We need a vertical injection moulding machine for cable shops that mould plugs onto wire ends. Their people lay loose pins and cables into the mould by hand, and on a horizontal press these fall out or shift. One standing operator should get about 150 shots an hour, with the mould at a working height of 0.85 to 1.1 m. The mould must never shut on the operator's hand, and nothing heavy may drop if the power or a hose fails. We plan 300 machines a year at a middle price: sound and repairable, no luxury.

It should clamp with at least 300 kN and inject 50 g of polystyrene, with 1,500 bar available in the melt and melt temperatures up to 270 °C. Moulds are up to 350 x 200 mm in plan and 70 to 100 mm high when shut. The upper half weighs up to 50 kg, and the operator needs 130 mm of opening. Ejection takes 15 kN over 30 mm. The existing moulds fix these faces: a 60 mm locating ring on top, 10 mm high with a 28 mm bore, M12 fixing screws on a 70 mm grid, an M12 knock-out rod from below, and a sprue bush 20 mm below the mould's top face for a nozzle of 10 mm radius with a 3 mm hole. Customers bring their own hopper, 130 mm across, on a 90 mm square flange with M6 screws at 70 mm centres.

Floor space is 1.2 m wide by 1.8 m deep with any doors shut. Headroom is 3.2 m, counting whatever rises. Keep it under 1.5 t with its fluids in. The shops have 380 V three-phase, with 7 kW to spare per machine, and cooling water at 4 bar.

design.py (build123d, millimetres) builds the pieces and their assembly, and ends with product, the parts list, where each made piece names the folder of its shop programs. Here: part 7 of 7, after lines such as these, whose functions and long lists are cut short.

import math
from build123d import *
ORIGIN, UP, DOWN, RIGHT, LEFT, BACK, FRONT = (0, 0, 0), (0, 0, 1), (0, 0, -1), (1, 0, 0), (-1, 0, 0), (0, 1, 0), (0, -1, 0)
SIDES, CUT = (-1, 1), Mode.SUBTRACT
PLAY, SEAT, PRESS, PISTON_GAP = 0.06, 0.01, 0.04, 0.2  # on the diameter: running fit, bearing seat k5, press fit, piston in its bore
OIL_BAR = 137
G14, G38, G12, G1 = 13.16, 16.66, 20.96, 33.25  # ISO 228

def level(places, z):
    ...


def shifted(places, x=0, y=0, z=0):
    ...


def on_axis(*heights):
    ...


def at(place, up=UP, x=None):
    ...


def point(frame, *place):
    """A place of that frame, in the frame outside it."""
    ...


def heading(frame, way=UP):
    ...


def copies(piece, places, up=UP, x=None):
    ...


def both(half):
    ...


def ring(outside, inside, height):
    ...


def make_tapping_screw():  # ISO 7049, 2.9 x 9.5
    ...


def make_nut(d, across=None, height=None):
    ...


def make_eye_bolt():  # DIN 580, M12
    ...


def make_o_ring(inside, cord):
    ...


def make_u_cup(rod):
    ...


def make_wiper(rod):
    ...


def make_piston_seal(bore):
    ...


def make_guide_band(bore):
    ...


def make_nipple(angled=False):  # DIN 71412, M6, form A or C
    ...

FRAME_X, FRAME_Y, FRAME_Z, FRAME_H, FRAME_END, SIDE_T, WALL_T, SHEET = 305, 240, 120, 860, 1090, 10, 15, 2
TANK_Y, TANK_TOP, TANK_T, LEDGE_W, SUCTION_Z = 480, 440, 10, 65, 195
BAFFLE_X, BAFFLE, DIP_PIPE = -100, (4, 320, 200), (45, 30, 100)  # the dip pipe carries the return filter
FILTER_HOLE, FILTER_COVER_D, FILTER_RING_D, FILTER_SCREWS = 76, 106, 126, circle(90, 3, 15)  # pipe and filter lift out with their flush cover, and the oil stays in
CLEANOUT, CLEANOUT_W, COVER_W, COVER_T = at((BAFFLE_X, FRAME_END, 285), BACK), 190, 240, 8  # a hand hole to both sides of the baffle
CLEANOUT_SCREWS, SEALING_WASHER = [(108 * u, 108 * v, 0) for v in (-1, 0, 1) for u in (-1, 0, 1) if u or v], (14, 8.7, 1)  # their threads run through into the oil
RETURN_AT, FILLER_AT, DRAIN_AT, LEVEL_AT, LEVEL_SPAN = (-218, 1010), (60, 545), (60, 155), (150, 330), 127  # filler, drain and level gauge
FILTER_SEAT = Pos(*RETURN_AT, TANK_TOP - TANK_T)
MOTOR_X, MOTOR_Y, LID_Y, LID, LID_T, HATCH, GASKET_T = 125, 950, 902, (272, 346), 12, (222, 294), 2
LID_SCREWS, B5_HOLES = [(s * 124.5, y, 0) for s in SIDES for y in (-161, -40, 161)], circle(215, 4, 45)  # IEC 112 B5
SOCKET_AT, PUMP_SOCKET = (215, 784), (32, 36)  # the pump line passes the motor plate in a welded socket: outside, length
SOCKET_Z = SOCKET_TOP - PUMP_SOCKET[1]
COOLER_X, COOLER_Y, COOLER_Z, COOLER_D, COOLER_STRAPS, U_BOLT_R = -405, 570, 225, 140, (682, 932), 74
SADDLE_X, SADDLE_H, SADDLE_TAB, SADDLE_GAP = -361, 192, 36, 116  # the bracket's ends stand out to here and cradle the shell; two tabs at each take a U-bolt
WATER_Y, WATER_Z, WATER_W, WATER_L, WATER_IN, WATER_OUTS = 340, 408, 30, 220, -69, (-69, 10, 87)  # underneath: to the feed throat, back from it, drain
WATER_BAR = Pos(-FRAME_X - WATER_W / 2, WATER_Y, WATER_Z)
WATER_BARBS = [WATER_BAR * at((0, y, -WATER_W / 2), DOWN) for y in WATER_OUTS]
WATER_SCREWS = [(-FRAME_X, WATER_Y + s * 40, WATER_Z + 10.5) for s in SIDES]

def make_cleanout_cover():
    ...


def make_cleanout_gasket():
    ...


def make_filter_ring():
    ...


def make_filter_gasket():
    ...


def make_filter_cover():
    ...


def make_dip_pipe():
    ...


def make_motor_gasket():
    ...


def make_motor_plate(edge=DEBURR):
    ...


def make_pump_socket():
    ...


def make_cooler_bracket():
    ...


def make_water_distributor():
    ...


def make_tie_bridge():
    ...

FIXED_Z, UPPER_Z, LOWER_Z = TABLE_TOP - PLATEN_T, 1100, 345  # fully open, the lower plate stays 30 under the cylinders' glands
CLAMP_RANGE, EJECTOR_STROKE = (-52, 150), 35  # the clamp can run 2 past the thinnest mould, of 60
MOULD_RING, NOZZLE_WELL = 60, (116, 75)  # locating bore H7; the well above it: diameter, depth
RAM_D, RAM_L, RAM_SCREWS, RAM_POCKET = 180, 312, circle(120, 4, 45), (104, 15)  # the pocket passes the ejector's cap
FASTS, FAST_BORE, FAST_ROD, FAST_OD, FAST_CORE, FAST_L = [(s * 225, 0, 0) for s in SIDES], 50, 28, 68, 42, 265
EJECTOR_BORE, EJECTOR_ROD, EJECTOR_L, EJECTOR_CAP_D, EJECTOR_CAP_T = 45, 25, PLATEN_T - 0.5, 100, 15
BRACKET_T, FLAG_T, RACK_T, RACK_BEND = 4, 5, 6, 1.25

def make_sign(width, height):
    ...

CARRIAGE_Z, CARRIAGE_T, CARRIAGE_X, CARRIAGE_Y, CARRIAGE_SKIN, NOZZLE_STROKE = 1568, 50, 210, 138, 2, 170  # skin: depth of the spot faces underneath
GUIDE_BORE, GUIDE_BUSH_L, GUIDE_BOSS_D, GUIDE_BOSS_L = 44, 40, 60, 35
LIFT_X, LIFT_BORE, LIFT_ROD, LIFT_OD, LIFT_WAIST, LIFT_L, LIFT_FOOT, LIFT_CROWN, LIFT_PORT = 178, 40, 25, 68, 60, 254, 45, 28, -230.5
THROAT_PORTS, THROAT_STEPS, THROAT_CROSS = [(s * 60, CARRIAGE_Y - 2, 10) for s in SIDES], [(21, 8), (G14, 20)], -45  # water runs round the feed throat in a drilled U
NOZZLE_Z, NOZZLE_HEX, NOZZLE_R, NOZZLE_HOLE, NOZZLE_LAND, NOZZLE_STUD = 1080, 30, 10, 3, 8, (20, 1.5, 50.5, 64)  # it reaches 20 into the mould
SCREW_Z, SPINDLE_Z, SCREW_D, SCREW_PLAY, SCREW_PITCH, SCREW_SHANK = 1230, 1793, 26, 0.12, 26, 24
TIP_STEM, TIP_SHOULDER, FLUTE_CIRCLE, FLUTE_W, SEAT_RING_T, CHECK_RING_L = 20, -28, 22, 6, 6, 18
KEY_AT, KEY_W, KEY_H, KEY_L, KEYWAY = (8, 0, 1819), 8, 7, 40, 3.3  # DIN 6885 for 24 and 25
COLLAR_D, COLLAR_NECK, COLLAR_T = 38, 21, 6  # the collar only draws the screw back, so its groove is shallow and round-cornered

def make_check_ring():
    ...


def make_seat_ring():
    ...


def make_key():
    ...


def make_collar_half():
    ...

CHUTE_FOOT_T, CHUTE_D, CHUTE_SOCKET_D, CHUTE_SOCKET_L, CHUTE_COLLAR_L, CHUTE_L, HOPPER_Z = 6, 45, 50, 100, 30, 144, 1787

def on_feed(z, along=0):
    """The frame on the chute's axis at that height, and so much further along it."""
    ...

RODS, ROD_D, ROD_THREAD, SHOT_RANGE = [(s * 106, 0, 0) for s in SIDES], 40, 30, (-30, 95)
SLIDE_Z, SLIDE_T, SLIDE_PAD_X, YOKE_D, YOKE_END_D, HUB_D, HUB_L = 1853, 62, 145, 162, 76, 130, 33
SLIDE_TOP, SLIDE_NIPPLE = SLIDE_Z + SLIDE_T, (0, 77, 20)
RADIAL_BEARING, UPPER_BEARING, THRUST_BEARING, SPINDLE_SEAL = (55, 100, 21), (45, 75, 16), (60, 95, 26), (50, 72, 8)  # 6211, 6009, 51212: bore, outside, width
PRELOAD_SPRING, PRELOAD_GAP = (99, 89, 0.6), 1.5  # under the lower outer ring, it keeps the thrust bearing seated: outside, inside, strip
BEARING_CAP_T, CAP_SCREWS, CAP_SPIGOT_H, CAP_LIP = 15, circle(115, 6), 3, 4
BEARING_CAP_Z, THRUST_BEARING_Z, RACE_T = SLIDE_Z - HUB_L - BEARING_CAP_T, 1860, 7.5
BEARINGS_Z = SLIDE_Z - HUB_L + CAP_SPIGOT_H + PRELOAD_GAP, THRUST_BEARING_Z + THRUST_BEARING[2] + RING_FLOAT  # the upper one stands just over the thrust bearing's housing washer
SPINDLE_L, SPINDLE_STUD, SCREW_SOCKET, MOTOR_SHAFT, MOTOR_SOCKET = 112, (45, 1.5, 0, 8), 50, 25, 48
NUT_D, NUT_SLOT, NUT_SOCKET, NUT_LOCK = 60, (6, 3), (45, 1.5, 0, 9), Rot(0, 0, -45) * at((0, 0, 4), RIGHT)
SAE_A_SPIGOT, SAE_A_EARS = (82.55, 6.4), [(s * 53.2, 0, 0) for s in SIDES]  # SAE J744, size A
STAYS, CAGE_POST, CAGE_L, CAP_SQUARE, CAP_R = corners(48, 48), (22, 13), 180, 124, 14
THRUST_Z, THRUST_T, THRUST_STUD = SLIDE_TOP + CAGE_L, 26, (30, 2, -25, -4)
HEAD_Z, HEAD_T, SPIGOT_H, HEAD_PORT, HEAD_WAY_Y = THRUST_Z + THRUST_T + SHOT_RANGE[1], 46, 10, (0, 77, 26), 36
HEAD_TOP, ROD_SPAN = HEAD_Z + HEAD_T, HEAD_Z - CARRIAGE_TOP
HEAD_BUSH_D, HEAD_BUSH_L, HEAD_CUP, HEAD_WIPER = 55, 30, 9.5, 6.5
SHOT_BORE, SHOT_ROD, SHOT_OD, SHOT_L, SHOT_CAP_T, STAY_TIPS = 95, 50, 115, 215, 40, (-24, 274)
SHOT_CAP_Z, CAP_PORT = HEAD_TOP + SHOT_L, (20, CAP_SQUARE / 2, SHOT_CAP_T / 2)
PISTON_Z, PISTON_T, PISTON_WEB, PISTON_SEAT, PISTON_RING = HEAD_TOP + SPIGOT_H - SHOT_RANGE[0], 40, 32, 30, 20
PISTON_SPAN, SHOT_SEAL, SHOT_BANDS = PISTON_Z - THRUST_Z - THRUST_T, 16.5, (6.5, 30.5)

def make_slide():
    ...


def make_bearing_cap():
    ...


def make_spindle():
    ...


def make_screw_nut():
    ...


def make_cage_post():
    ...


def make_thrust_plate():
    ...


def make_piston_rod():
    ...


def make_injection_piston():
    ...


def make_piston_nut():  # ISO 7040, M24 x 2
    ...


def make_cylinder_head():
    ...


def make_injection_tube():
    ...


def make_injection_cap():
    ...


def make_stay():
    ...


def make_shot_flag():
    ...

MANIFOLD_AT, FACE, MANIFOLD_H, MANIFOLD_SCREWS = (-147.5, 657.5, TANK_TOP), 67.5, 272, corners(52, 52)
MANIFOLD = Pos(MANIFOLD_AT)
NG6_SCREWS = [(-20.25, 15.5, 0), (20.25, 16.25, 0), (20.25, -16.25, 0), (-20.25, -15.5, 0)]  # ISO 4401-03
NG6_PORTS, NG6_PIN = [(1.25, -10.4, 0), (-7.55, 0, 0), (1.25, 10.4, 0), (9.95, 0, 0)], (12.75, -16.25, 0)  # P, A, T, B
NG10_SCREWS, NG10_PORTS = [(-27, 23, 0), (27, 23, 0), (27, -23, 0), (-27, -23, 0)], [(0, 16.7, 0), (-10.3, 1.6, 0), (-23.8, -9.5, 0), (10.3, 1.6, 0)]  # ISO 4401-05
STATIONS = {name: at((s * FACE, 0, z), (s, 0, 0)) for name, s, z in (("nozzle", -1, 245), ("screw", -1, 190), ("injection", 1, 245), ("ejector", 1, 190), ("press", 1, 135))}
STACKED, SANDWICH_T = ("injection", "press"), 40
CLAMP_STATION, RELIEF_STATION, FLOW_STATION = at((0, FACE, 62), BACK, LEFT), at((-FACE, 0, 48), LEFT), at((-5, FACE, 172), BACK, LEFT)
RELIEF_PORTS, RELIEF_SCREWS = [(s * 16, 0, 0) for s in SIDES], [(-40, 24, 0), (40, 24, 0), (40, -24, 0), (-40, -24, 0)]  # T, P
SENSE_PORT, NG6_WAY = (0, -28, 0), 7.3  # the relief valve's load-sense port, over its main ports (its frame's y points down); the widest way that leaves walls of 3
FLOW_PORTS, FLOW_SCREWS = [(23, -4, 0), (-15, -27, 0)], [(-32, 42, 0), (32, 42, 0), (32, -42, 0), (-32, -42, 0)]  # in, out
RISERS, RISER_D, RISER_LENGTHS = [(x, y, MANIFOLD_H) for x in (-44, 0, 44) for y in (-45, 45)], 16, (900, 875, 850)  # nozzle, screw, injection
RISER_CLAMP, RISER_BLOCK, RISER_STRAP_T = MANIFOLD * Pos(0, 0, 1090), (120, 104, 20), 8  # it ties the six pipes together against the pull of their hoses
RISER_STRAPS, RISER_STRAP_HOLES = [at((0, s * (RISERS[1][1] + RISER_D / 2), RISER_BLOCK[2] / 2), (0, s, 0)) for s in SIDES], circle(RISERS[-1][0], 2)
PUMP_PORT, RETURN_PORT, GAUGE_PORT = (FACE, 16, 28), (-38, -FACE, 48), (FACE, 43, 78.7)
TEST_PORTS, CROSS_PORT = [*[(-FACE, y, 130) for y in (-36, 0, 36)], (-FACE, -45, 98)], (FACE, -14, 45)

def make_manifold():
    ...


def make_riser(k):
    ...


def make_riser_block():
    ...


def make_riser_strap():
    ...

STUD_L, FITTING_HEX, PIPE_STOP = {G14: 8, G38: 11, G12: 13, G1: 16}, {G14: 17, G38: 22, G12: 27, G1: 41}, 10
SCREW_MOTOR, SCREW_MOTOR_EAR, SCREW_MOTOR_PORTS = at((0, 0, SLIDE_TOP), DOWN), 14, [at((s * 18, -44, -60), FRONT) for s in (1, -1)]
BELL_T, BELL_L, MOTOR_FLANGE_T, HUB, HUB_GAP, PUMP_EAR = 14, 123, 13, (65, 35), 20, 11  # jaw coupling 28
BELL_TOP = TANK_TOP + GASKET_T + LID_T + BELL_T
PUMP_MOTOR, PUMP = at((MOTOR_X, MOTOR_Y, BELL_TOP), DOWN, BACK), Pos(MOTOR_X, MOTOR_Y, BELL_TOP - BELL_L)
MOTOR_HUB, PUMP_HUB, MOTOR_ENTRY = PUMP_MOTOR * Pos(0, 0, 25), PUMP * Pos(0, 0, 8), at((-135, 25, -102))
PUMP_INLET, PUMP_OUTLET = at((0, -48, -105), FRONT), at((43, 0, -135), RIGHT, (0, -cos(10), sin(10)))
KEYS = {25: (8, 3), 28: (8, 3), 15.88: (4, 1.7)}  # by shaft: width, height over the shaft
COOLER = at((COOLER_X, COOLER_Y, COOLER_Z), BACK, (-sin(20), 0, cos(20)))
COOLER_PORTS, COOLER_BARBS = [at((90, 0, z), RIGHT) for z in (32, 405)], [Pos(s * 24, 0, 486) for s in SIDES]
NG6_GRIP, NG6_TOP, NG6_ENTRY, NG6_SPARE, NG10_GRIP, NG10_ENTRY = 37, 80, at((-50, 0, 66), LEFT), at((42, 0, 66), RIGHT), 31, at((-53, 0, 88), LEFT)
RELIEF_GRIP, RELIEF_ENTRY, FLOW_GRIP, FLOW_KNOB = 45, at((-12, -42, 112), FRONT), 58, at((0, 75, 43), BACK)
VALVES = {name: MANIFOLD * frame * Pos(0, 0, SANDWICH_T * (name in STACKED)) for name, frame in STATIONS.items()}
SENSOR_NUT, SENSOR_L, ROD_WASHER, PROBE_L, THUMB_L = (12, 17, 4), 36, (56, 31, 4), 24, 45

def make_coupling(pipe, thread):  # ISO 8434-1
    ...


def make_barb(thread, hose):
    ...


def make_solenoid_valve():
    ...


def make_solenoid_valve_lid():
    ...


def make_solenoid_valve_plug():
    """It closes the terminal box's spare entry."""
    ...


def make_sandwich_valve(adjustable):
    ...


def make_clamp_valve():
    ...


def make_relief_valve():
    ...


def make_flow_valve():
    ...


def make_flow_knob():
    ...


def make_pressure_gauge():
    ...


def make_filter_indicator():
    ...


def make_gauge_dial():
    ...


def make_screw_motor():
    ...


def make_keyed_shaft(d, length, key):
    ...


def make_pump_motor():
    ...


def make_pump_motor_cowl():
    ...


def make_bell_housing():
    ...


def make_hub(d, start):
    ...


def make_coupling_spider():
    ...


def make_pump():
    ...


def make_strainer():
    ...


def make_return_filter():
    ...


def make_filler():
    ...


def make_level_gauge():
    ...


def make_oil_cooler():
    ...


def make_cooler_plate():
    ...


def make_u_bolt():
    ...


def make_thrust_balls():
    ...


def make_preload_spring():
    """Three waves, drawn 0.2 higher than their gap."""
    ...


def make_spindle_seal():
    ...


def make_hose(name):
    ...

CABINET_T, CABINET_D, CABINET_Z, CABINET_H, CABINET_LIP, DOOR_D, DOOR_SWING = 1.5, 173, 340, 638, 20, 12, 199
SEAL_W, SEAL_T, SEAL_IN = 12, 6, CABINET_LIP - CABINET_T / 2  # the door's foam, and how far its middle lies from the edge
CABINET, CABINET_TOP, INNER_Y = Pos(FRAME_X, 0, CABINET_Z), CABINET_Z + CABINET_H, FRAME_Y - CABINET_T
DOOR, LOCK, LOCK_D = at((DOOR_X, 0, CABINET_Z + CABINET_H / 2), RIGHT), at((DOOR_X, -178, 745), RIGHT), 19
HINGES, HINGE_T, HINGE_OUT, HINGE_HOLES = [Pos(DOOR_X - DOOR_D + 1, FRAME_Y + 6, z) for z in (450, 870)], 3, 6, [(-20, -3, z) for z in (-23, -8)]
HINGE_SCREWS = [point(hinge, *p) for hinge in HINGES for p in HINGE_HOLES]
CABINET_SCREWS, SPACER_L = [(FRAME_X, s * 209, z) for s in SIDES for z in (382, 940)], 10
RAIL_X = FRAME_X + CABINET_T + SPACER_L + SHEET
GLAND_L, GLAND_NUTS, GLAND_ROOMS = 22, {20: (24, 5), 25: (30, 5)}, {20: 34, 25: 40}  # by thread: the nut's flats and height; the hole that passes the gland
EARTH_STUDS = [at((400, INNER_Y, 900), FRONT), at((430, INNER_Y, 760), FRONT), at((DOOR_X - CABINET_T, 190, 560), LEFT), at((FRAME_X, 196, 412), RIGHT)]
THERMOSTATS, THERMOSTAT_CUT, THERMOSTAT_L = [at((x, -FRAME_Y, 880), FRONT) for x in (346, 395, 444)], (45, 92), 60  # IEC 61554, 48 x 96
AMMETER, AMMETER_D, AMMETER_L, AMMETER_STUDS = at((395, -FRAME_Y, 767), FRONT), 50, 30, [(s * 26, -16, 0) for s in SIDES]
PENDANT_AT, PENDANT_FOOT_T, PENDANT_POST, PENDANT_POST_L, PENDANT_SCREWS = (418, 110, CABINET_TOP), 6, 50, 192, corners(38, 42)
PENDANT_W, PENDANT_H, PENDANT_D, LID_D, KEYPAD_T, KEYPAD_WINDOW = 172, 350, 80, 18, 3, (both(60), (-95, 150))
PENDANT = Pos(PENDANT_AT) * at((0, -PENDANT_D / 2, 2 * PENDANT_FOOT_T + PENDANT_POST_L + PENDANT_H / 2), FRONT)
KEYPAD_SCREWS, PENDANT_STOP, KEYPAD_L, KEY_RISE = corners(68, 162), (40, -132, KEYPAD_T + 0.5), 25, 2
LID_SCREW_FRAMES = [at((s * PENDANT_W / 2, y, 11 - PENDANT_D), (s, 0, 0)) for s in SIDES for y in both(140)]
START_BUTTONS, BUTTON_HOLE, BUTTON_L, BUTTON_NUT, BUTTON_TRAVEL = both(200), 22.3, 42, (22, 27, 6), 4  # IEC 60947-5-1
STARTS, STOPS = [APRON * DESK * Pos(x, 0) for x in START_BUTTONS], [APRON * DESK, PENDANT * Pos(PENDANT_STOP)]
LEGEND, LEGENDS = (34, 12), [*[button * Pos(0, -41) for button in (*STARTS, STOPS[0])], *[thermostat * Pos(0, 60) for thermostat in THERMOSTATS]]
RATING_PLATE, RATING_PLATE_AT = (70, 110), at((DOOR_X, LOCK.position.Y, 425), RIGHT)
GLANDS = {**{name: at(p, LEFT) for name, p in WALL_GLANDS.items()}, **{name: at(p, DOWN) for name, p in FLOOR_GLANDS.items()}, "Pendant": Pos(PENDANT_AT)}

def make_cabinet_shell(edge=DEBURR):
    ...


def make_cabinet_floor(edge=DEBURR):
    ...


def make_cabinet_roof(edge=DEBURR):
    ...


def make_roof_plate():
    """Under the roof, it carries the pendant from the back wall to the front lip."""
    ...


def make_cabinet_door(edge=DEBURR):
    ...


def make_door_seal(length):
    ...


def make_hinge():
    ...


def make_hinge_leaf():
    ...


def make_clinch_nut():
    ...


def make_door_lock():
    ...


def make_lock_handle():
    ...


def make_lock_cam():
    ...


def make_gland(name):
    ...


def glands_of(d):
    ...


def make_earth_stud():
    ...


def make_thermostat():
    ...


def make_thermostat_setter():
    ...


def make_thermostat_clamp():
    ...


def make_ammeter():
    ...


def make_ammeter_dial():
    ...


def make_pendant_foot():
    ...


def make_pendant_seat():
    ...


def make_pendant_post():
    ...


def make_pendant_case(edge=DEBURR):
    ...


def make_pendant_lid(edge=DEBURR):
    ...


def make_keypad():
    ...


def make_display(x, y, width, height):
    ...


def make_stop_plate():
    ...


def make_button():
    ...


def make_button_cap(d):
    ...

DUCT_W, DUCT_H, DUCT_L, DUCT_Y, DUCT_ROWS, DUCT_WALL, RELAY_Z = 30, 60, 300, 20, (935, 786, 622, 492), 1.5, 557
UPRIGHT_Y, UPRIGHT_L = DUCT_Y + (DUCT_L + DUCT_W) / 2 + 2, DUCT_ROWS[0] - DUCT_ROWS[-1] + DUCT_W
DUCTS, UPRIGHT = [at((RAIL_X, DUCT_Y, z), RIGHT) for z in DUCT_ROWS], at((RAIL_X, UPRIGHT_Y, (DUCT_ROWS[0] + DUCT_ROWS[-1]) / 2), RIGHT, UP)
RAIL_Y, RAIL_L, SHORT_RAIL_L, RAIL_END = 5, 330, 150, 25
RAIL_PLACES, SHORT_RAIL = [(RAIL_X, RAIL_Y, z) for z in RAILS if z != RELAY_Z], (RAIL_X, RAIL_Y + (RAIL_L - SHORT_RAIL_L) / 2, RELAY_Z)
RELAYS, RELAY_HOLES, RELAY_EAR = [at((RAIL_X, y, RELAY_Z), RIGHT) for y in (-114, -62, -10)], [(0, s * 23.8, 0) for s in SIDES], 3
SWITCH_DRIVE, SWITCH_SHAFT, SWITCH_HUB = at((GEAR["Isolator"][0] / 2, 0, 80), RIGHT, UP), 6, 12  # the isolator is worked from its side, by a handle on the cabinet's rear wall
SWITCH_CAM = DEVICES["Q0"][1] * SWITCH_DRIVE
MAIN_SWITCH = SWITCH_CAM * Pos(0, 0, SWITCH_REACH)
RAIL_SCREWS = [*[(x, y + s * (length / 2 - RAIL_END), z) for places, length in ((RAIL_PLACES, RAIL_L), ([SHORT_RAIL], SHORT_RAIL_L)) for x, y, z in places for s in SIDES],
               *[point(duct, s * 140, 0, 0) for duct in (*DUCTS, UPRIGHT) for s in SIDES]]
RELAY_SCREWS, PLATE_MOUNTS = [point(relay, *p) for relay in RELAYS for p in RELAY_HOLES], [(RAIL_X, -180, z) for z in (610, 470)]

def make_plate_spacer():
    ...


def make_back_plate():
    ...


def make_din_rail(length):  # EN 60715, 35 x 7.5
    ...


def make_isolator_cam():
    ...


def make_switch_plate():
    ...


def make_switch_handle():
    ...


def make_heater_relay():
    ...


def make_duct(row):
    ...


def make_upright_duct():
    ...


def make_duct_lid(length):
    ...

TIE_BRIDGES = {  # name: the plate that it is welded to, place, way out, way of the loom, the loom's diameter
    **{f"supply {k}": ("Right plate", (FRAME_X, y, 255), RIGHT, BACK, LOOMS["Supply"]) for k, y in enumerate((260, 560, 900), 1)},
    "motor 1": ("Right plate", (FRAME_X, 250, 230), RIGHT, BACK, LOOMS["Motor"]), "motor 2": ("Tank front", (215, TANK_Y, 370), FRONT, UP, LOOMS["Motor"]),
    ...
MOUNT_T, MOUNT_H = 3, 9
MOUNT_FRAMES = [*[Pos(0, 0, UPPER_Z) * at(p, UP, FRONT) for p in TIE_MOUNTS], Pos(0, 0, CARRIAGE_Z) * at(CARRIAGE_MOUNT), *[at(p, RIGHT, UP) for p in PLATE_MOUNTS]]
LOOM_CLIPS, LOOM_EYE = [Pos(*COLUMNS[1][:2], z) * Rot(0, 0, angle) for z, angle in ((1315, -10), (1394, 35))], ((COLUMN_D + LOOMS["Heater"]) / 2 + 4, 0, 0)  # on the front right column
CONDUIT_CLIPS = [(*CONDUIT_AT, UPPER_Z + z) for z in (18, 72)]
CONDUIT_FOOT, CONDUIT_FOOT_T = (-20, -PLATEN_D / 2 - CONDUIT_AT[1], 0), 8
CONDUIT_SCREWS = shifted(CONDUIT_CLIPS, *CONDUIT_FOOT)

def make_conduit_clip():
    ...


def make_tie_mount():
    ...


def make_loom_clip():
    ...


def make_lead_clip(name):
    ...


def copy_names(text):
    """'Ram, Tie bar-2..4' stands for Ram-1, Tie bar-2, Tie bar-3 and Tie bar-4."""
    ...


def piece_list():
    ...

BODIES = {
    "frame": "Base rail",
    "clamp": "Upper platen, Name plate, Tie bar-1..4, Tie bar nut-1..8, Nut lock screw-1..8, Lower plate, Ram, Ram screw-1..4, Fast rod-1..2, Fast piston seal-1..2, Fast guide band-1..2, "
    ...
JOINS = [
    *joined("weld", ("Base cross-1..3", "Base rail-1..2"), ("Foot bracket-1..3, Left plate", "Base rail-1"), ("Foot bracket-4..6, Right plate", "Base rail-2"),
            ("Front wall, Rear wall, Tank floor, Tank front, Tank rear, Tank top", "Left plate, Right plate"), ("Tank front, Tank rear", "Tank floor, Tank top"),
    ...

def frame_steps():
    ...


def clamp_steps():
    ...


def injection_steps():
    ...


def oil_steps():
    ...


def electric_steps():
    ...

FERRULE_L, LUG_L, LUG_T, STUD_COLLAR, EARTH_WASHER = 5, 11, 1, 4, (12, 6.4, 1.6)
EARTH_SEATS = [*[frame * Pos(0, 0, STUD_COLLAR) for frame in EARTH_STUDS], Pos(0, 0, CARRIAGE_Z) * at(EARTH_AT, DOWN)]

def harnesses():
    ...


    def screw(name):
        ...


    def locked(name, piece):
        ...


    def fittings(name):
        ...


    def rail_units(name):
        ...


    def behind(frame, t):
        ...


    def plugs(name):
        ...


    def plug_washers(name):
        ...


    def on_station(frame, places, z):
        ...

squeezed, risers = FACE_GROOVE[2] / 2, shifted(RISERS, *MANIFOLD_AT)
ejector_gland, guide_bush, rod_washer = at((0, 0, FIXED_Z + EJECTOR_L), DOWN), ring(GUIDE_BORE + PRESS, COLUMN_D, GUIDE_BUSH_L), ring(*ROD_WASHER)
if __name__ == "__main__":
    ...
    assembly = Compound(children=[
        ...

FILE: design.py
        Pos(0, 0, SCREW_Z + TIP_SHOULDER) * make_check_ring(),  # Check ring-1
        at((0, 0, SCREW_Z), DOWN) * make_seat_ring(),  # Seat ring-1
        Pos(KEY_AT) * make_key(),  # Key-1
        *copies(make_collar_half(), [at((0, 0, SPINDLE_Z - COLLAR_T), UP, x) for x in (RIGHT, LEFT)]),  # Collar half
        Pos(0, 0, SPINDLE_Z) * make_screw_nut(),  # Screw nut-1
        Pos(0, 0, SPINDLE_Z) * NUT_LOCK * Pos(0, 0, NUT_SOCKET[0] / 2 + 6) * screw("Spindle lock screw"),  # Spindle lock screw-1
        Pos(0, 0, SPINDLE_Z) * make_spindle(),  # Spindle-1
        Pos(0, 0, BEARINGS_Z[0]) * ring(69.4, RADIAL_BEARING[0], RADIAL_BEARING[2]),  # Bearing inner ring-1
        Pos(0, 0, BEARINGS_Z[0]) * ring(RADIAL_BEARING[1], 69.5, RADIAL_BEARING[2]),  # Bearing outer ring-1
        Pos(0, 0, BEARINGS_Z[1]) * ring(54.6, UPPER_BEARING[0], UPPER_BEARING[2]),  # Upper bearing inner ring-1
        Pos(0, 0, BEARINGS_Z[1]) * ring(UPPER_BEARING[1], 54.7, UPPER_BEARING[2]),  # Upper bearing outer ring-1
        Pos(0, 0, THRUST_BEARING_Z) * ring(THRUST_BEARING[1], THRUST_BEARING[0], RACE_T),  # Thrust shaft washer-1
        Pos(0, 0, THRUST_BEARING_Z + RACE_T) * make_thrust_balls(),  # Thrust balls-1
        Pos(0, 0, THRUST_BEARING_Z + THRUST_BEARING[2] - RACE_T) * ring(THRUST_BEARING[1], THRUST_BEARING[0] + 2, RACE_T),  # Thrust housing washer-1
        Pos(0, 0, SLIDE_Z) * make_slide(),  # Slide-1
        *copies(guide_bush, level(RODS, SLIDE_Z + (SLIDE_T - GUIDE_BUSH_L) / 2)),  # Slide bush
        Pos(0, 0, BEARING_CAP_Z) * make_bearing_cap(),  # Bearing cap-1
        Pos(0, 0, BEARING_CAP_Z + CAP_LIP) * make_spindle_seal(),  # Spindle seal-1
        Pos(0, 0, BEARINGS_Z[0] - PRELOAD_GAP) * make_preload_spring(),  # Preload spring-1
        Pos(0, 0, SLIDE_Z) * at(SLIDE_NIPPLE, BACK) * make_nipple(),  # Spindle nipple-1
        *copies(screw("Bearing cap screw"), level(CAP_SCREWS, BEARING_CAP_Z + 7), DOWN),  # Bearing cap screw
        SCREW_MOTOR * make_screw_motor(),  # Screw motor-1
        SCREW_MOTOR * make_keyed_shaft(MOTOR_SHAFT, 55, 32),  # Screw motor shaft-1
        *copies(screw("Screw motor screw"), level(SAE_A_EARS, SLIDE_TOP + SCREW_MOTOR_EAR)),  # Screw motor screw
        Pos(SLIDE_PAD_X, 0, SLIDE_Z) * make_shot_flag(),  # Shot flag-1
        *locked("Shot flag screw", "Shot flag"),  # Shot flag screw
        *copies(make_cage_post(), level(STAYS, SLIDE_TOP)),  # Cage post
        Pos(0, 0, THRUST_Z) * make_thrust_plate(),  # Thrust plate-1
        *copies(screw("Post screw"), level(STAYS, THRUST_Z + THRUST_T - 13)),  # Post screw
        Pos(0, 0, THRUST_Z + THRUST_T) * make_piston_rod(),  # Piston rod-1
        Pos(0, 0, PISTON_Z) * make_injection_piston(),  # Injection piston-1
        Pos(0, 0, PISTON_Z + SHOT_SEAL) * make_piston_seal(SHOT_BORE),  # Injection piston seal-1
        *copies(make_guide_band(SHOT_BORE), shifted(on_axis(*SHOT_BANDS), z=PISTON_Z)),  # Injection guide band
        Pos(0, 0, PISTON_Z + PISTON_RING) * make_o_ring(25, 3),  # Piston O-ring-1
        Pos(0, 0, PISTON_Z + PISTON_WEB) * make_piston_nut(),  # Piston nut-1
        at((0, THRUST_STUD[0] / 2 + 12, THRUST_Z + THRUST_T / 2), BACK) * screw("Rod lock screw"),  # Rod lock screw-1
        Pos(0, 0, HEAD_Z) * make_cylinder_head(),  # Cylinder head-1

        Pos(0, 0, HEAD_TOP + SPIGOT_H - HEAD_BUSH_L) * ring(HEAD_BUSH_D + PRESS, SHOT_ROD, HEAD_BUSH_L),  # Head bush-1
        Pos(0, 0, HEAD_Z + HEAD_CUP) * make_u_cup(SHOT_ROD),  # Injection rod seal-1
        at((0, 0, HEAD_Z + HEAD_WIPER), DOWN) * make_wiper(SHOT_ROD),  # Injection wiper-1
        *copies(rod_washer, level(RODS, HEAD_TOP)),  # Injection rod washer
        *copies(make_nut(ROD_THREAD), level(RODS, HEAD_TOP + ROD_WASHER[2])),  # Injection rod nut
        Pos(0, 0, HEAD_TOP) * make_injection_tube(),  # Injection tube-1
        *copies(make_o_ring(90, 3), on_axis(HEAD_TOP + SPIGOT_H / 2, SHOT_CAP_Z - SPIGOT_H / 2)),  # Tube O-ring
        Pos(0, 0, SHOT_CAP_Z) * make_injection_cap(),  # Injection cap-1
        *copies(make_stay(), level(STAYS, HEAD_TOP)),  # Stay
        *copies(make_nut(16), level(STAYS, SHOT_CAP_Z + SHOT_CAP_T)),  # Stay nut
        Pos(0, 0, SHOT_CAP_Z + SHOT_CAP_T) * make_eye_bolt(),  # Eye bolt-1
        # ---- Manifold and valves
        MANIFOLD * make_manifold(),  # Manifold-1
        *copies(screw("Manifold screw"), shifted(level(MANIFOLD_SCREWS, -TANK_T), *MANIFOLD_AT), DOWN),  # Manifold screw
        *plug_washers("Manifold plug"),  # Plug washer
        *plugs("Manifold plug"),  # Manifold plug
        MANIFOLD * STATIONS["injection"] * make_sandwich_valve(True),  # Back pressure valve-1
        MANIFOLD * STATIONS["press"] * make_sandwich_valve(False),  # Press check-1
        *copies(make_solenoid_valve(), VALVES.values()),  # Solenoid valve
        *copies(make_solenoid_valve_lid(), VALVES.values()),  # Solenoid valve lid
        *copies(make_solenoid_valve_plug(), [valve * NG6_SPARE for valve in VALVES.values()]),  # Solenoid valve plug
        *copies(screw("Solenoid valve screw"), [VALVES[name] * Pos(p) for name in VALVES if name not in STACKED for p in level(NG6_SCREWS, NG6_GRIP)]),  # Solenoid valve screw
        *copies(screw("Stack screw"), [VALVES[name] * Pos(p) for name in STACKED for p in level(NG6_SCREWS, NG6_GRIP)]),  # Stack screw
        *copies(make_o_ring(9, 1.8), [valve * Pos(p) for valve in VALVES.values() for p in level(NG6_PORTS, 0.675)]),  # Valve O-ring
        *copies(make_o_ring(9, 1.8), [place for name in STACKED for place in on_station(STATIONS[name], NG6_PORTS, 0.675)]),  # Valve O-ring
        *copies(make_o_ring(12, 2), on_station(CLAMP_STATION, NG10_PORTS, 0.75)),  # Clamp valve O-ring
        *copies(make_o_ring(14, 2), on_station(RELIEF_STATION, RELIEF_PORTS, 0.75)),  # Relief valve O-ring
        *copies(make_o_ring(6, 1.8), on_station(RELIEF_STATION, [SENSE_PORT], 0.675)),  # Sense O-ring
        *copies(make_o_ring(14, 2), on_station(FLOW_STATION, FLOW_PORTS, 0.75)),  # Flow valve O-ring
        MANIFOLD * at(GAUGE_PORT, RIGHT) * make_pressure_gauge(),  # Pressure gauge-1
        MANIFOLD * at(GAUGE_PORT, RIGHT) * make_gauge_dial(),  # Gauge dial-1
        MANIFOLD * at(CROSS_PORT, RIGHT) * make_filter_indicator(),  # Filter indicator-1
        MANIFOLD * CLAMP_STATION * make_clamp_valve(),  # Clamp valve-1
        *copies(screw("Clamp valve screw"), on_station(CLAMP_STATION, NG10_SCREWS, NG10_GRIP)),  # Clamp valve screw
        MANIFOLD * RELIEF_STATION * make_relief_valve(),  # Relief valve-1
        *copies(screw("Relief valve screw"), on_station(RELIEF_STATION, RELIEF_SCREWS, RELIEF_GRIP)),  # Relief valve screw
        MANIFOLD * FLOW_STATION * make_flow_valve(),  # Flow valve-1
        MANIFOLD * FLOW_STATION * FLOW_KNOB * make_flow_knob(),  # Flow knob-1
        *copies(screw("Flow valve screw"), on_station(FLOW_STATION, FLOW_SCREWS, FLOW_GRIP)),  # Flow valve screw
        *copies(make_coupling(RISER_D, G12), risers),  # Riser coupling
        *copies(make_riser(0), shifted(risers[:2], z=PIPE_STOP)),  # Long riser
        *copies(make_riser(1), shifted(risers[2:4], z=PIPE_STOP)),  # Middle riser
        *copies(make_riser(2), shifted(risers[4:], z=PIPE_STOP)),  # Short riser
        RISER_CLAMP * make_riser_block(),  # Riser block-1
        *copies(make_riser_strap(), [RISER_CLAMP * strap for strap in RISER_STRAPS]),  # Riser strap
        *copies(screw("Riser screw"), [RISER_CLAMP * strap * Pos(p) for strap in RISER_STRAPS for p in level(RISER_STRAP_HOLES, RISER_STRAP_T)]),  # Riser screw
        # ---- Pump, tank fittings, cooler and water
        Pos(MOTOR_X, LID_Y, TANK_TOP) * make_motor_gasket(),  # Motor gasket-1
        Pos(MOTOR_X, LID_Y, TANK_TOP + GASKET_T) * make_motor_plate(),  # Motor plate-1
        *copies(screw("Motor plate screw"), shifted(LID_SCREWS, MOTOR_X, LID_Y, BELL_TOP - BELL_T)),  # Motor plate screw
        Pos(MOTOR_X, MOTOR_Y, BELL_TOP) * make_bell_housing(),  # Bell housing-1
        PUMP_MOTOR * make_pump_motor(),  # Pump motor-1
        PUMP_MOTOR * make_pump_motor_cowl(),  # Pump motor cowl-1
        PUMP_MOTOR * make_keyed_shaft(28, 60, 50),  # Pump motor shaft-1
        *copies(screw("Pump motor screw"), shifted(B5_HOLES, MOTOR_X, MOTOR_Y, BELL_TOP + MOTOR_FLANGE_T)),  # Pump motor screw
        MOTOR_HUB * make_hub(28, 0),  # Motor hub-1
        PUMP_HUB * Pos(0, 0, HUB[1]) * make_coupling_spider(),  # Coupling spider-1
        PUMP_HUB * make_hub(15.88, 45),  # Pump hub-1
        *copies(screw("Hub screw"), [hub * at((d / 2 + KEYS[d][1] + 12, 0, 14), RIGHT) for hub, d in ((MOTOR_HUB, 28), (PUMP_HUB, 15.88))]),  # Hub screw
        PUMP * make_pump(),  # Pump-1
        PUMP * make_keyed_shaft(15.88, 40, 26),  # Pump shaft-1
        *copies(screw("Pump screw"), [PUMP * at(p, DOWN) for p in level(SAE_A_EARS, -PUMP_EAR)]),  # Pump screw
        PUMP * PUMP_INLET * make_strainer(),  # Strainer-1
        FILTER_SEAT * Pos(0, 0, -TANK_T) * make_filter_ring(),  # Filter ring-1
        FILTER_SEAT * make_filter_gasket(),  # Filter gasket-1
        FILTER_SEAT * Pos(0, 0, GASKET_T) * make_filter_cover(),  # Filter cover-1
        *copies(screw("Filter cover screw"), [FILTER_SEAT * Pos(p) for p in level(FILTER_SCREWS, TANK_T)]),  # Filter cover screw
        FILTER_SEAT * at((0, 0, TANK_T), DOWN) * make_dip_pipe(),  # Dip pipe-1
        Pos(*SOCKET_AT, SOCKET_Z) * make_pump_socket(),  # Pump socket-1
        FILTER_SEAT * at((0, 0, TANK_T - DIP_PIPE[2]), DOWN) * make_return_filter(),  # Return filter-1
        CLEANOUT * make_cleanout_gasket(),  # Cleanout gasket-1
        CLEANOUT * Pos(0, 0, GASKET_T) * make_cleanout_cover(),  # Cleanout cover-1
        *copies(ring(*SEALING_WASHER), [CLEANOUT * Pos(p) for p in level(CLEANOUT_SCREWS, GASKET_T + COVER_T)]),  # Sealing washer
        *copies(screw("Cleanout screw"), [CLEANOUT * Pos(p) for p in level(CLEANOUT_SCREWS, GASKET_T + COVER_T + SEALING_WASHER[2])]),  # Cleanout screw
        Pos(*FILLER_AT, TANK_TOP) * make_filler(),  # Filler-1
        at((LEVEL_AT[0], FRAME_END, LEVEL_AT[1]), BACK) * make_level_gauge(),  # Level gauge-1
        *plug_washers("Drain plug"),  # Drain plug washer
        *plugs("Drain plug"),  # Drain plug
        Pos(-FRAME_X, COOLER_Y, COOLER_Z) * make_cooler_bracket(),  # Cooler bracket-1
        COOLER * make_oil_cooler(),  # Oil cooler-1
        COOLER * make_cooler_plate(),  # Cooler plate-1
        *copies(make_u_bolt(), [(COOLER_X, y, COOLER_Z) for y in COOLER_STRAPS]),  # U-bolt
        *copies(make_nut(8), [(SADDLE_X + BRACKET_T, y, COOLER_Z + s * U_BOLT_R) for y in COOLER_STRAPS for s in SIDES], RIGHT),  # U-bolt nut
        *copies(make_barb(G12, 19), [COOLER * barb for barb in COOLER_BARBS]),  # Cooler barb
        Pos(-FRAME_X, WATER_Y, WATER_Z) * make_water_distributor(),  # Water distributor-1
        *copies(screw("Distributor screw"), shifted(WATER_SCREWS, -WATER_W), LEFT),  # Distributor screw
        *plug_washers("Distributor plug"),  # Plug washer
        *plugs("Distributor plug"),  # Distributor plug
        WATER_BAR * Pos(0, WATER_IN, WATER_W / 2) * make_barb(G14, 10),  # Inlet barb-1
        *copies(make_barb(G14, 6), WATER_BARBS[:2]),  # Outlet barb
        WATER_BARBS[2] * make_barb(G14, 10),  # Drain barb-1
        # ---- Hoses
        *fittings("Small hose end"),  # Small hose end
        *fittings("Small hose bend"),  # Small hose bend
        *fittings("Small hose elbow"),  # Small hose elbow
        *fittings("Small riser end"),  # Small riser end
        *fittings("Hose end"),  # Hose end
        *fittings("Hose elbow"),  # Hose elbow
        *fittings("Riser end"),  # Riser end
        *fittings("Return hose end"),  # Return hose end
        *fittings("Tank hose end"),  # Tank hose end
        *fittings("Return hose bend"),  # Return hose bend
        make_hose("Cooler hose"),  # Cooler hose-1
        make_hose("Return hose"),  # Return hose-1
        make_hose("Pump hose"),  # Pump hose-1
        make_hose("Feed hose"),  # Feed hose-1
        make_hose("Pilot hose"),  # Pilot hose-1
        # ---- Cabinet
        CABINET * make_cabinet_shell(),  # Cabinet shell-1
        CABINET * make_cabinet_floor(),  # Cabinet floor-1
        CABINET * Pos(0, 0, CABINET_H) * make_cabinet_roof(),  # Cabinet roof-1
        Pos(PENDANT_AT) * Pos(0, 0, -CABINET_T - PENDANT_FOOT_T) * make_roof_plate(),  # Roof plate-1
        DOOR * make_cabinet_door(),  # Cabinet door-1
        *copies(make_door_seal(CABINET_H - 2 * SEAL_IN + SEAL_W), [DOOR * at((s * (FRAME_Y - SEAL_IN), 0, -CABINET_T), UP, BACK) for s in SIDES]),  # Door seal
        *copies(make_door_seal(2 * (FRAME_Y - SEAL_IN) - SEAL_W), [DOOR * Pos(0, s * (CABINET_H / 2 - SEAL_IN), -CABINET_T) for s in SIDES]),  # Door end seal
        *copies(make_hinge(), HINGES),  # Hinge
        *copies(make_hinge_leaf(), HINGES),  # Hinge leaf
        *copies(make_clinch_nut(), shifted(HINGE_SCREWS, y=-HINGE_T - CABINET_T), FRONT),  # Clinch nut
        *copies(screw("Hinge screw"), HINGE_SCREWS, BACK),  # Hinge screw
        GLANDS["Heater"] * make_gland("Heater"),  # Heater cable gland-1
        GLANDS["Desk"] * make_gland("Desk"),  # Desk cable gland-1
        GLANDS["Sensor"] * make_gland("Sensor"),  # Sensor cable gland-1
        GLANDS["Valve"] * make_gland("Valve"),  # Valve cable gland-1
        GLANDS["Motor"] * make_gland("Motor"),  # Motor cable gland-1
        GLANDS["Supply"] * make_gland("Supply"),  # Supply cable gland-1
        GLANDS["Pendant"] * make_gland("Pendant"),  # Pendant cable gland-1
        *copies(make_nut(20, *GLAND_NUTS[20]), [behind(GLANDS[name], CABINET_T) for name in glands_of(20)]),  # Gland nut
        *copies(make_nut(25, *GLAND_NUTS[25]), [behind(GLANDS[name], CABINET_T) for name in glands_of(25)]),  # Large gland nut
        *copies(make_earth_stud(), EARTH_STUDS),  # Earth stud
        *copies(ring(*EARTH_WASHER), [seat * Pos(0, 0, LUG_T) for seat in EARTH_SEATS]),  # Earth washer
        *copies(make_nut(6), [seat * Pos(0, 0, LUG_T + EARTH_WASHER[2]) for seat in EARTH_SEATS[:-1]]),  # Earth nut
        EARTH_SEATS[-1] * Pos(0, 0, LUG_T + EARTH_WASHER[2]) * screw("Earth screw"),  # Earth screw-1
        RATING_PLATE_AT * make_sign(*RATING_PLATE),  # Rating plate-1
        *copies(make_sign(*LEGEND), LEGENDS),  # Legend plate
        LOCK * make_door_lock(),  # Door lock-1
        behind(LOCK, CABINET_T) * make_nut(LOCK_D, 24, 4),  # Lock nut-1
        LOCK * make_lock_handle(),  # Lock handle-1
        LOCK * make_lock_cam(),  # Lock cam-1
        *copies(make_plate_spacer(), shifted(CABINET_SCREWS, CABINET_T), RIGHT),  # Plate spacer
        Pos(RAIL_X - SHEET, 0, 0) * make_back_plate(),  # Back plate-1
        *copies(screw("Cabinet screw"), shifted(CABINET_SCREWS, RAIL_X - FRAME_X), RIGHT),  # Cabinet screw
        *copies(make_din_rail(RAIL_L), RAIL_PLACES, RIGHT),  # DIN rail
        at(SHORT_RAIL, RIGHT) * make_din_rail(SHORT_RAIL_L),  # Short DIN rail-1
        DUCTS[0] * make_duct(0),  # Top duct-1
        DUCTS[1] * make_duct(1),  # Upper duct-1
        DUCTS[2] * make_duct(2),  # Lower duct-1
        DUCTS[3] * make_duct(3),  # Bottom duct-1
        *copies(make_duct_lid(DUCT_L), DUCTS),  # Duct lid
        UPRIGHT * make_upright_duct(),  # Upright duct-1
        UPRIGHT * make_duct_lid(UPRIGHT_L),  # Upright duct lid-1
        *copies(screw("Rail screw"), shifted(RAIL_SCREWS, 1), RIGHT),  # Rail screw
        *rail_units("Isolator"),  # Isolator
        SWITCH_CAM * make_isolator_cam(),  # Isolator cam-1
        SWITCH_CAM * at((SWITCH_SHAFT / 2 + 6, 0, SWITCH_HUB / 2), RIGHT) * screw("Switch shaft screw"),  # Switch shaft screw-1
        MAIN_SWITCH * make_switch_plate(),  # Switch plate-1
        MAIN_SWITCH * make_switch_handle(),  # Switch handle-1
        *rail_units("Main breaker"),  # Main breaker
        *rail_units("Branch breaker"),  # Branch breaker
        *rail_units("Control fuse"),  # Control fuse
        *rail_units("Heater breaker"),  # Heater breaker
        *rail_units("Contactor"),  # Contactor
        *rail_units("Overload relay"),  # Overload relay
        *rail_units("Power supply"),  # Power supply
        *rail_units("Controller"),  # Controller
        *rail_units("Valve driver"),  # Valve driver
        *rail_units("Stop relay"),  # Stop relay
        *rail_units("Two-hand relay"),  # Two-hand relay
        *rail_units("Safety relay"),  # Safety relay
        *rail_units("Soak relay"),  # Soak relay
        *rail_units("Valve fuse"),  # Valve fuse
        *rail_units("Earth terminals"),  # Earth terminals
        *rail_units("Neutral terminals"),  # Neutral terminals
        *rail_units("Control terminals"),  # Control terminals
        *rail_units("Temperature limiter"),  # Temperature limiter
        *rail_units("Supply terminals"),  # Supply terminals
        *rail_units("Motor terminals"),  # Motor terminals
        *rail_units("Valve terminals"),  # Valve terminals
        *rail_units("Sensor terminals"),  # Sensor terminals
        *rail_units("Heater terminals"),  # Heater terminals
        *copies(make_heater_relay(), RELAYS),  # Heater relay
        *copies(screw("Relay screw"), shifted(RELAY_SCREWS, RELAY_EAR), RIGHT),  # Relay screw
        *copies(make_thermostat(), THERMOSTATS),  # Thermostat
        *copies(make_thermostat_setter(), THERMOSTATS),  # Thermostat setter
        *copies(make_thermostat_clamp(), THERMOSTATS),  # Thermostat clamp
        AMMETER * make_ammeter(),  # Ammeter-1
        AMMETER * make_ammeter_dial(),  # Ammeter dial-1
        *copies(make_nut(4), [behind(AMMETER * Pos(p), CABINET_T) for p in AMMETER_STUDS]),  # Ammeter nut
        # ---- Pendant and buttons
        Pos(PENDANT_AT) * make_pendant_foot(),  # Pendant foot-1
        *copies(screw("Pendant screw"), shifted(level(PENDANT_SCREWS, PENDANT_FOOT_T), *PENDANT_AT)),  # Pendant screw
        *copies(make_nut(6), shifted(level(PENDANT_SCREWS, -CABINET_T - PENDANT_FOOT_T), *PENDANT_AT), DOWN),  # Pendant nut
        Pos(PENDANT_AT) * Pos(0, 0, PENDANT_FOOT_T) * make_pendant_post(),  # Pendant post-1
        Pos(PENDANT_AT) * Pos(0, 0, PENDANT_FOOT_T + PENDANT_POST_L) * make_pendant_seat(),  # Pendant seat-1
        PENDANT * make_pendant_case(),  # Pendant case-1
        behind(PENDANT, PENDANT_D) * make_pendant_lid(),  # Pendant lid-1
        *copies(make_tapping_screw(), [PENDANT * frame for frame in LID_SCREW_FRAMES]),  # Lid screw
        PENDANT * make_keypad(),  # Keypad-1
        PENDANT * make_display(-28, 97, 32, 20),  # Pressure display-1
        PENDANT * make_display(28, 97, 32, 20),  # Timer display-1
        PENDANT * make_display(0, 16, 80, 22),  # Text display-1
        PENDANT * make_stop_plate(),  # Stop plate-1
        *copies(screw("Keypad screw"), [PENDANT * Pos(p) for p in level(KEYPAD_SCREWS, KEYPAD_T)]),  # Keypad screw
        *copies(make_nut(4), [behind(PENDANT * Pos(p), CABINET_T) for p in KEYPAD_SCREWS]),  # Keypad nut
        *copies(make_button(), STARTS),  # Start button
        *copies(make_button_cap(30), STARTS),  # Start cap
        *copies(make_button(), STOPS),  # Stop button
        *copies(make_button_cap(40), STOPS),  # Stop cap
        *copies(make_nut(*BUTTON_NUT), [*[behind(frame, SHEET) for frame in (*STARTS, STOPS[0])], behind(STOPS[1], PENDANT_STOP[2] + CABINET_T), behind(MAIN_SWITCH, CABINET_T)]),  # Button nut
        # ---- Holders of the looms
        *copies(make_tie_bridge(), [at(*bridge[1:4]) for bridge in TIE_BRIDGES.values()]),  # Tie bridge
        *copies(make_tie_mount(), MOUNT_FRAMES),  # Tie mount
        *copies(screw("Tie mount screw"), [frame * Pos(0, 0, MOUNT_T) for frame in MOUNT_FRAMES]),  # Tie mount screw
        *copies(make_conduit_clip(), CONDUIT_CLIPS),  # Conduit clip
        *copies(screw("Conduit screw"), shifted(CONDUIT_SCREWS, y=-CONDUIT_FOOT_T), FRONT),  # Conduit screw
        *copies(make_loom_clip(), LOOM_CLIPS),  # Loom clip
        Location() * make_lead_clip("Nozzle"),  # Nozzle lead clip-1
        Location() * make_lead_clip("Lower"),  # Lower lead clip-1
        Location() * make_lead_clip("Upper"),  # Upper lead clip-1
        Location() * make_lead_clip("Left"),  # Left lead clip-1
    ])

    def joint(name, kind, on, moves, frame, span=None, **words):
        return {"name": name, "type": kind, "on": on, "moves": moves, "at": point(frame, *ORIGIN), "axis": heading(frame), **({"range": span} if span else {}), **words}

    def thrust(bore, rod=0, count=1):
        return round(count * OIL_BAR / 10 * math.pi * (bore ** 2 - rod ** 2) / 4, -2)

    def drive(name, by, rated, peak, speed):
        return {"joint": name, "by": copy_names(by), "rated": rated, "peak": peak, "speed": speed, "brake": False}

    (shut, opened), (emptied, charged), pushed, seated = CLAMP_RANGE, SHOT_RANGE, -BUTTON_TRAVEL, -TIP_SHOULDER - CHECK_RING_L - SEAT_RING_T
    product = {
        "name": "vertical injection moulding machine, 35 t",
        "yearly": 300,
        "pieces": piece_list(),
        "bodies": {body: copy_names(text) for body, text in BODIES.items()},
        "joins": JOINS,
        "joints": [
            joint("clamp", "slide", "frame", "clamp", Pos(Z=UPPER_Z), CLAMP_RANGE),
            joint("nozzle", "slide", "clamp", "carriage", Pos(Z=CARRIAGE_Z), (0, NOZZLE_STROKE)),
            joint("injection", "slide", "carriage", "slide", Pos(Z=SLIDE_Z), SHOT_RANGE),
            joint("screw", "hinge", "slide", "screw", Pos(Z=SLIDE_Z)),
            joint("check ring", "slide", "screw", "check ring", Pos(Z=SCREW_Z + TIP_SHOULDER), (0, seated), holds_by="load"),  # the melt lifts it; it runs in the barrel's bore
            joint("ejector", "slide", "frame", "ejector", Pos(Z=FIXED_Z), (0, EJECTOR_STROKE)),
            joint("pump", "hinge", "frame", "rotor", Pos(MOTOR_X, MOTOR_Y, BELL_TOP)),
            joint("flow knob", "hinge", "frame", "flow knob", MANIFOLD * FLOW_STATION * FLOW_KNOB, both(150), holds_by=copy_names("Flow valve, Flow knob")),
            joint("door", "hinge", "frame", "door", HINGES[0], (0, DOOR_SWING), after={"lock": 90}, holds_by="hand", lifts_off=True),
            joint("lock", "hinge", "door", "lock", LOCK, (0, 90), holds_by=copy_names("Door lock, Lock handle")),
            joint("main switch", "hinge", "frame", "main switch", MAIN_SWITCH, (0, 90), holds_by=copy_names("Isolator, Isolator cam")),
            # each button springs back by itself; the two stop buttons only once they are pulled free
            *[joint(name, "slide", "frame", name, frame, (pushed, 0)) for name, frame in zip(("left start", "right start", "desk stop", "pendant stop"), STARTS + STOPS)]],
        "stops": [{"joint": name, "at": value, "between": copy_names(between)} for name, value, between in (
            ("clamp", shut, "Ram, Clamp barrel"), ("clamp", opened, "Fast rod, Fixed platen"), ("nozzle", 0, "Lift barrel, Lift rod"), ("nozzle", NOZZLE_STROKE, "Lift gland, Lift rod"),
            ("injection", emptied, "Injection piston, Cylinder head"), ("injection", charged, "Thrust plate, Cylinder head"), ("ejector", 0, "Ejector piston, Ejector cap"),
            ("ejector", EJECTOR_STROKE, "Ejector piston, Ejector gland"), ("check ring", 0, "Check ring, Screw tip"), ("check ring", seated, "Check ring, Seat ring"),
            ("door", 0, "Cabinet door, Cabinet shell"), ("door", DOOR_SWING, "Cabinet door, Right plate"))],
        "drives": [  # none has a brake: the counterbalance valves and the pilot check hold clamp and carriage
            drive("clamp", "Fast barrel-2, Fast rod-2", thrust(FAST_BORE, FAST_ROD, 2), thrust(RAM_D), 140),  # the fast cylinders move it, and the peak is the ram's
            drive("nozzle", "Lift rod, Lift barrel", thrust(LIFT_BORE, LIFT_ROD, 2), thrust(LIFT_BORE, 0, 2), 100),
            drive("injection", "Injection tube, Injection piston", thrust(SHOT_BORE), thrust(SHOT_BORE), 80),  # it fills at full speed up to 660 bar in the melt, and packs at 35 mm/s
            drive("screw", "Screw motor, Screw motor shaft", 200, 240, 1560),  # 260 rpm up to 88 N m, 115 rpm above
            drive("ejector", "Fixed platen, Ejector piston", thrust(EJECTOR_BORE), thrust(EJECTOR_BORE), 100),
            drive("pump", "Pump motor, Pump motor shaft", 26.5, 80, 8640)],  # full pressure asks 26.5 N m of the small stage; the relief valve unloads the pump between strokes
        "tools": [{"on": "Upper platen-1", "at": (0, 0, UPPER_Z), "payload_kg": 60}, {"on": "Nozzle-1", "at": (0, 0, NOZZLE_Z), "payload_kg": 0.06}],
        "fills": [{"in": "Tank floor-1", "of": "mineral oil", "litres": 80}],
        "harnesses": harnesses(),
        "order": frame_steps() + clamp_steps() + injection_steps() + oil_steps() + electric_steps(),

        "show": [
            {"move": {"nozzle": 40, "injection": 40, "screw": 720, "pump": 360}, "seconds": 0.6},
            {"move": {"left start": pushed, "right start": pushed, "clamp": shut, "pump": 720}, "seconds": 0.6},
            {"move": {"left start": 0, "right start": 0, "nozzle": 0, "pump": 1080}, "seconds": 0.6},
            {"move": {"injection": emptied, "check ring": seated, "pump": 1620}, "seconds": 0.9},
            {"move": {"injection": charged, "check ring": 0, "screw": 2880, "pump": 2520}, "seconds": 1.6},
            {"move": {"clamp": opened, "nozzle": 120, "pump": 3420}, "seconds": 1.5},
            {"move": {"ejector": EJECTOR_STROKE, "pump": 3780}, "seconds": 0.5}],
        "spec": {
            "size": [1025, 1575, 2570],
            "grams": 1300000,
            "volts": 380, "watts": 6300,
            "mates": [["Upper platen-1", f"platen {MOULD_RING}", (0, 0, UPPER_Z), DOWN], ["Bell housing-1", "IEC 112 B5 bell"], ["Manifold-1", "NG6 subplate", point(VALVES["nozzle"], *ORIGIN), LEFT]],
            "work": [{"drive": name, "by": "fluid", "out": name, "travel": travel, "newtons": newtons, "rated": thrust(bore)} for name, travel, newtons, bore in (
                ("clamp", opened - shut, 343000, RAM_D), ("injection", charged - emptied, 93700, SHOT_BORE), ("ejector", EJECTOR_STROKE, 20000, EJECTOR_BORE))],
            "hot": dict.fromkeys(copy_names("Band heater-1..4, Nozzle heater"), 300),
            "flows": [{"of": "water", "bar": 4, **dict(zip(("in", "out"), shifted(THROAT_PORTS, 0, 33, CARRIAGE_Z))), "bore": 3},
                      {"of": "mineral oil", "bar": OIL_BAR, "in": point(PUMP * PUMP_OUTLET, *ORIGIN), "out": point(MANIFOLD * CLAMP_STATION, *NG10_PORTS[0]), "bore": 7},
                      {"of": "plastic melt", "in": point(on_feed(HOPPER_Z), *ORIGIN), "out": (0, 0, NOZZLE_Z + 2), "bore": 1}],
            "loads": [*[{"in": copy, "bar": OIL_BAR} for copy in copy_names("Clamp barrel, Fast barrel, Lift barrel, Injection tube")], {"in": "Barrel-1", "bar": 1830}]}}
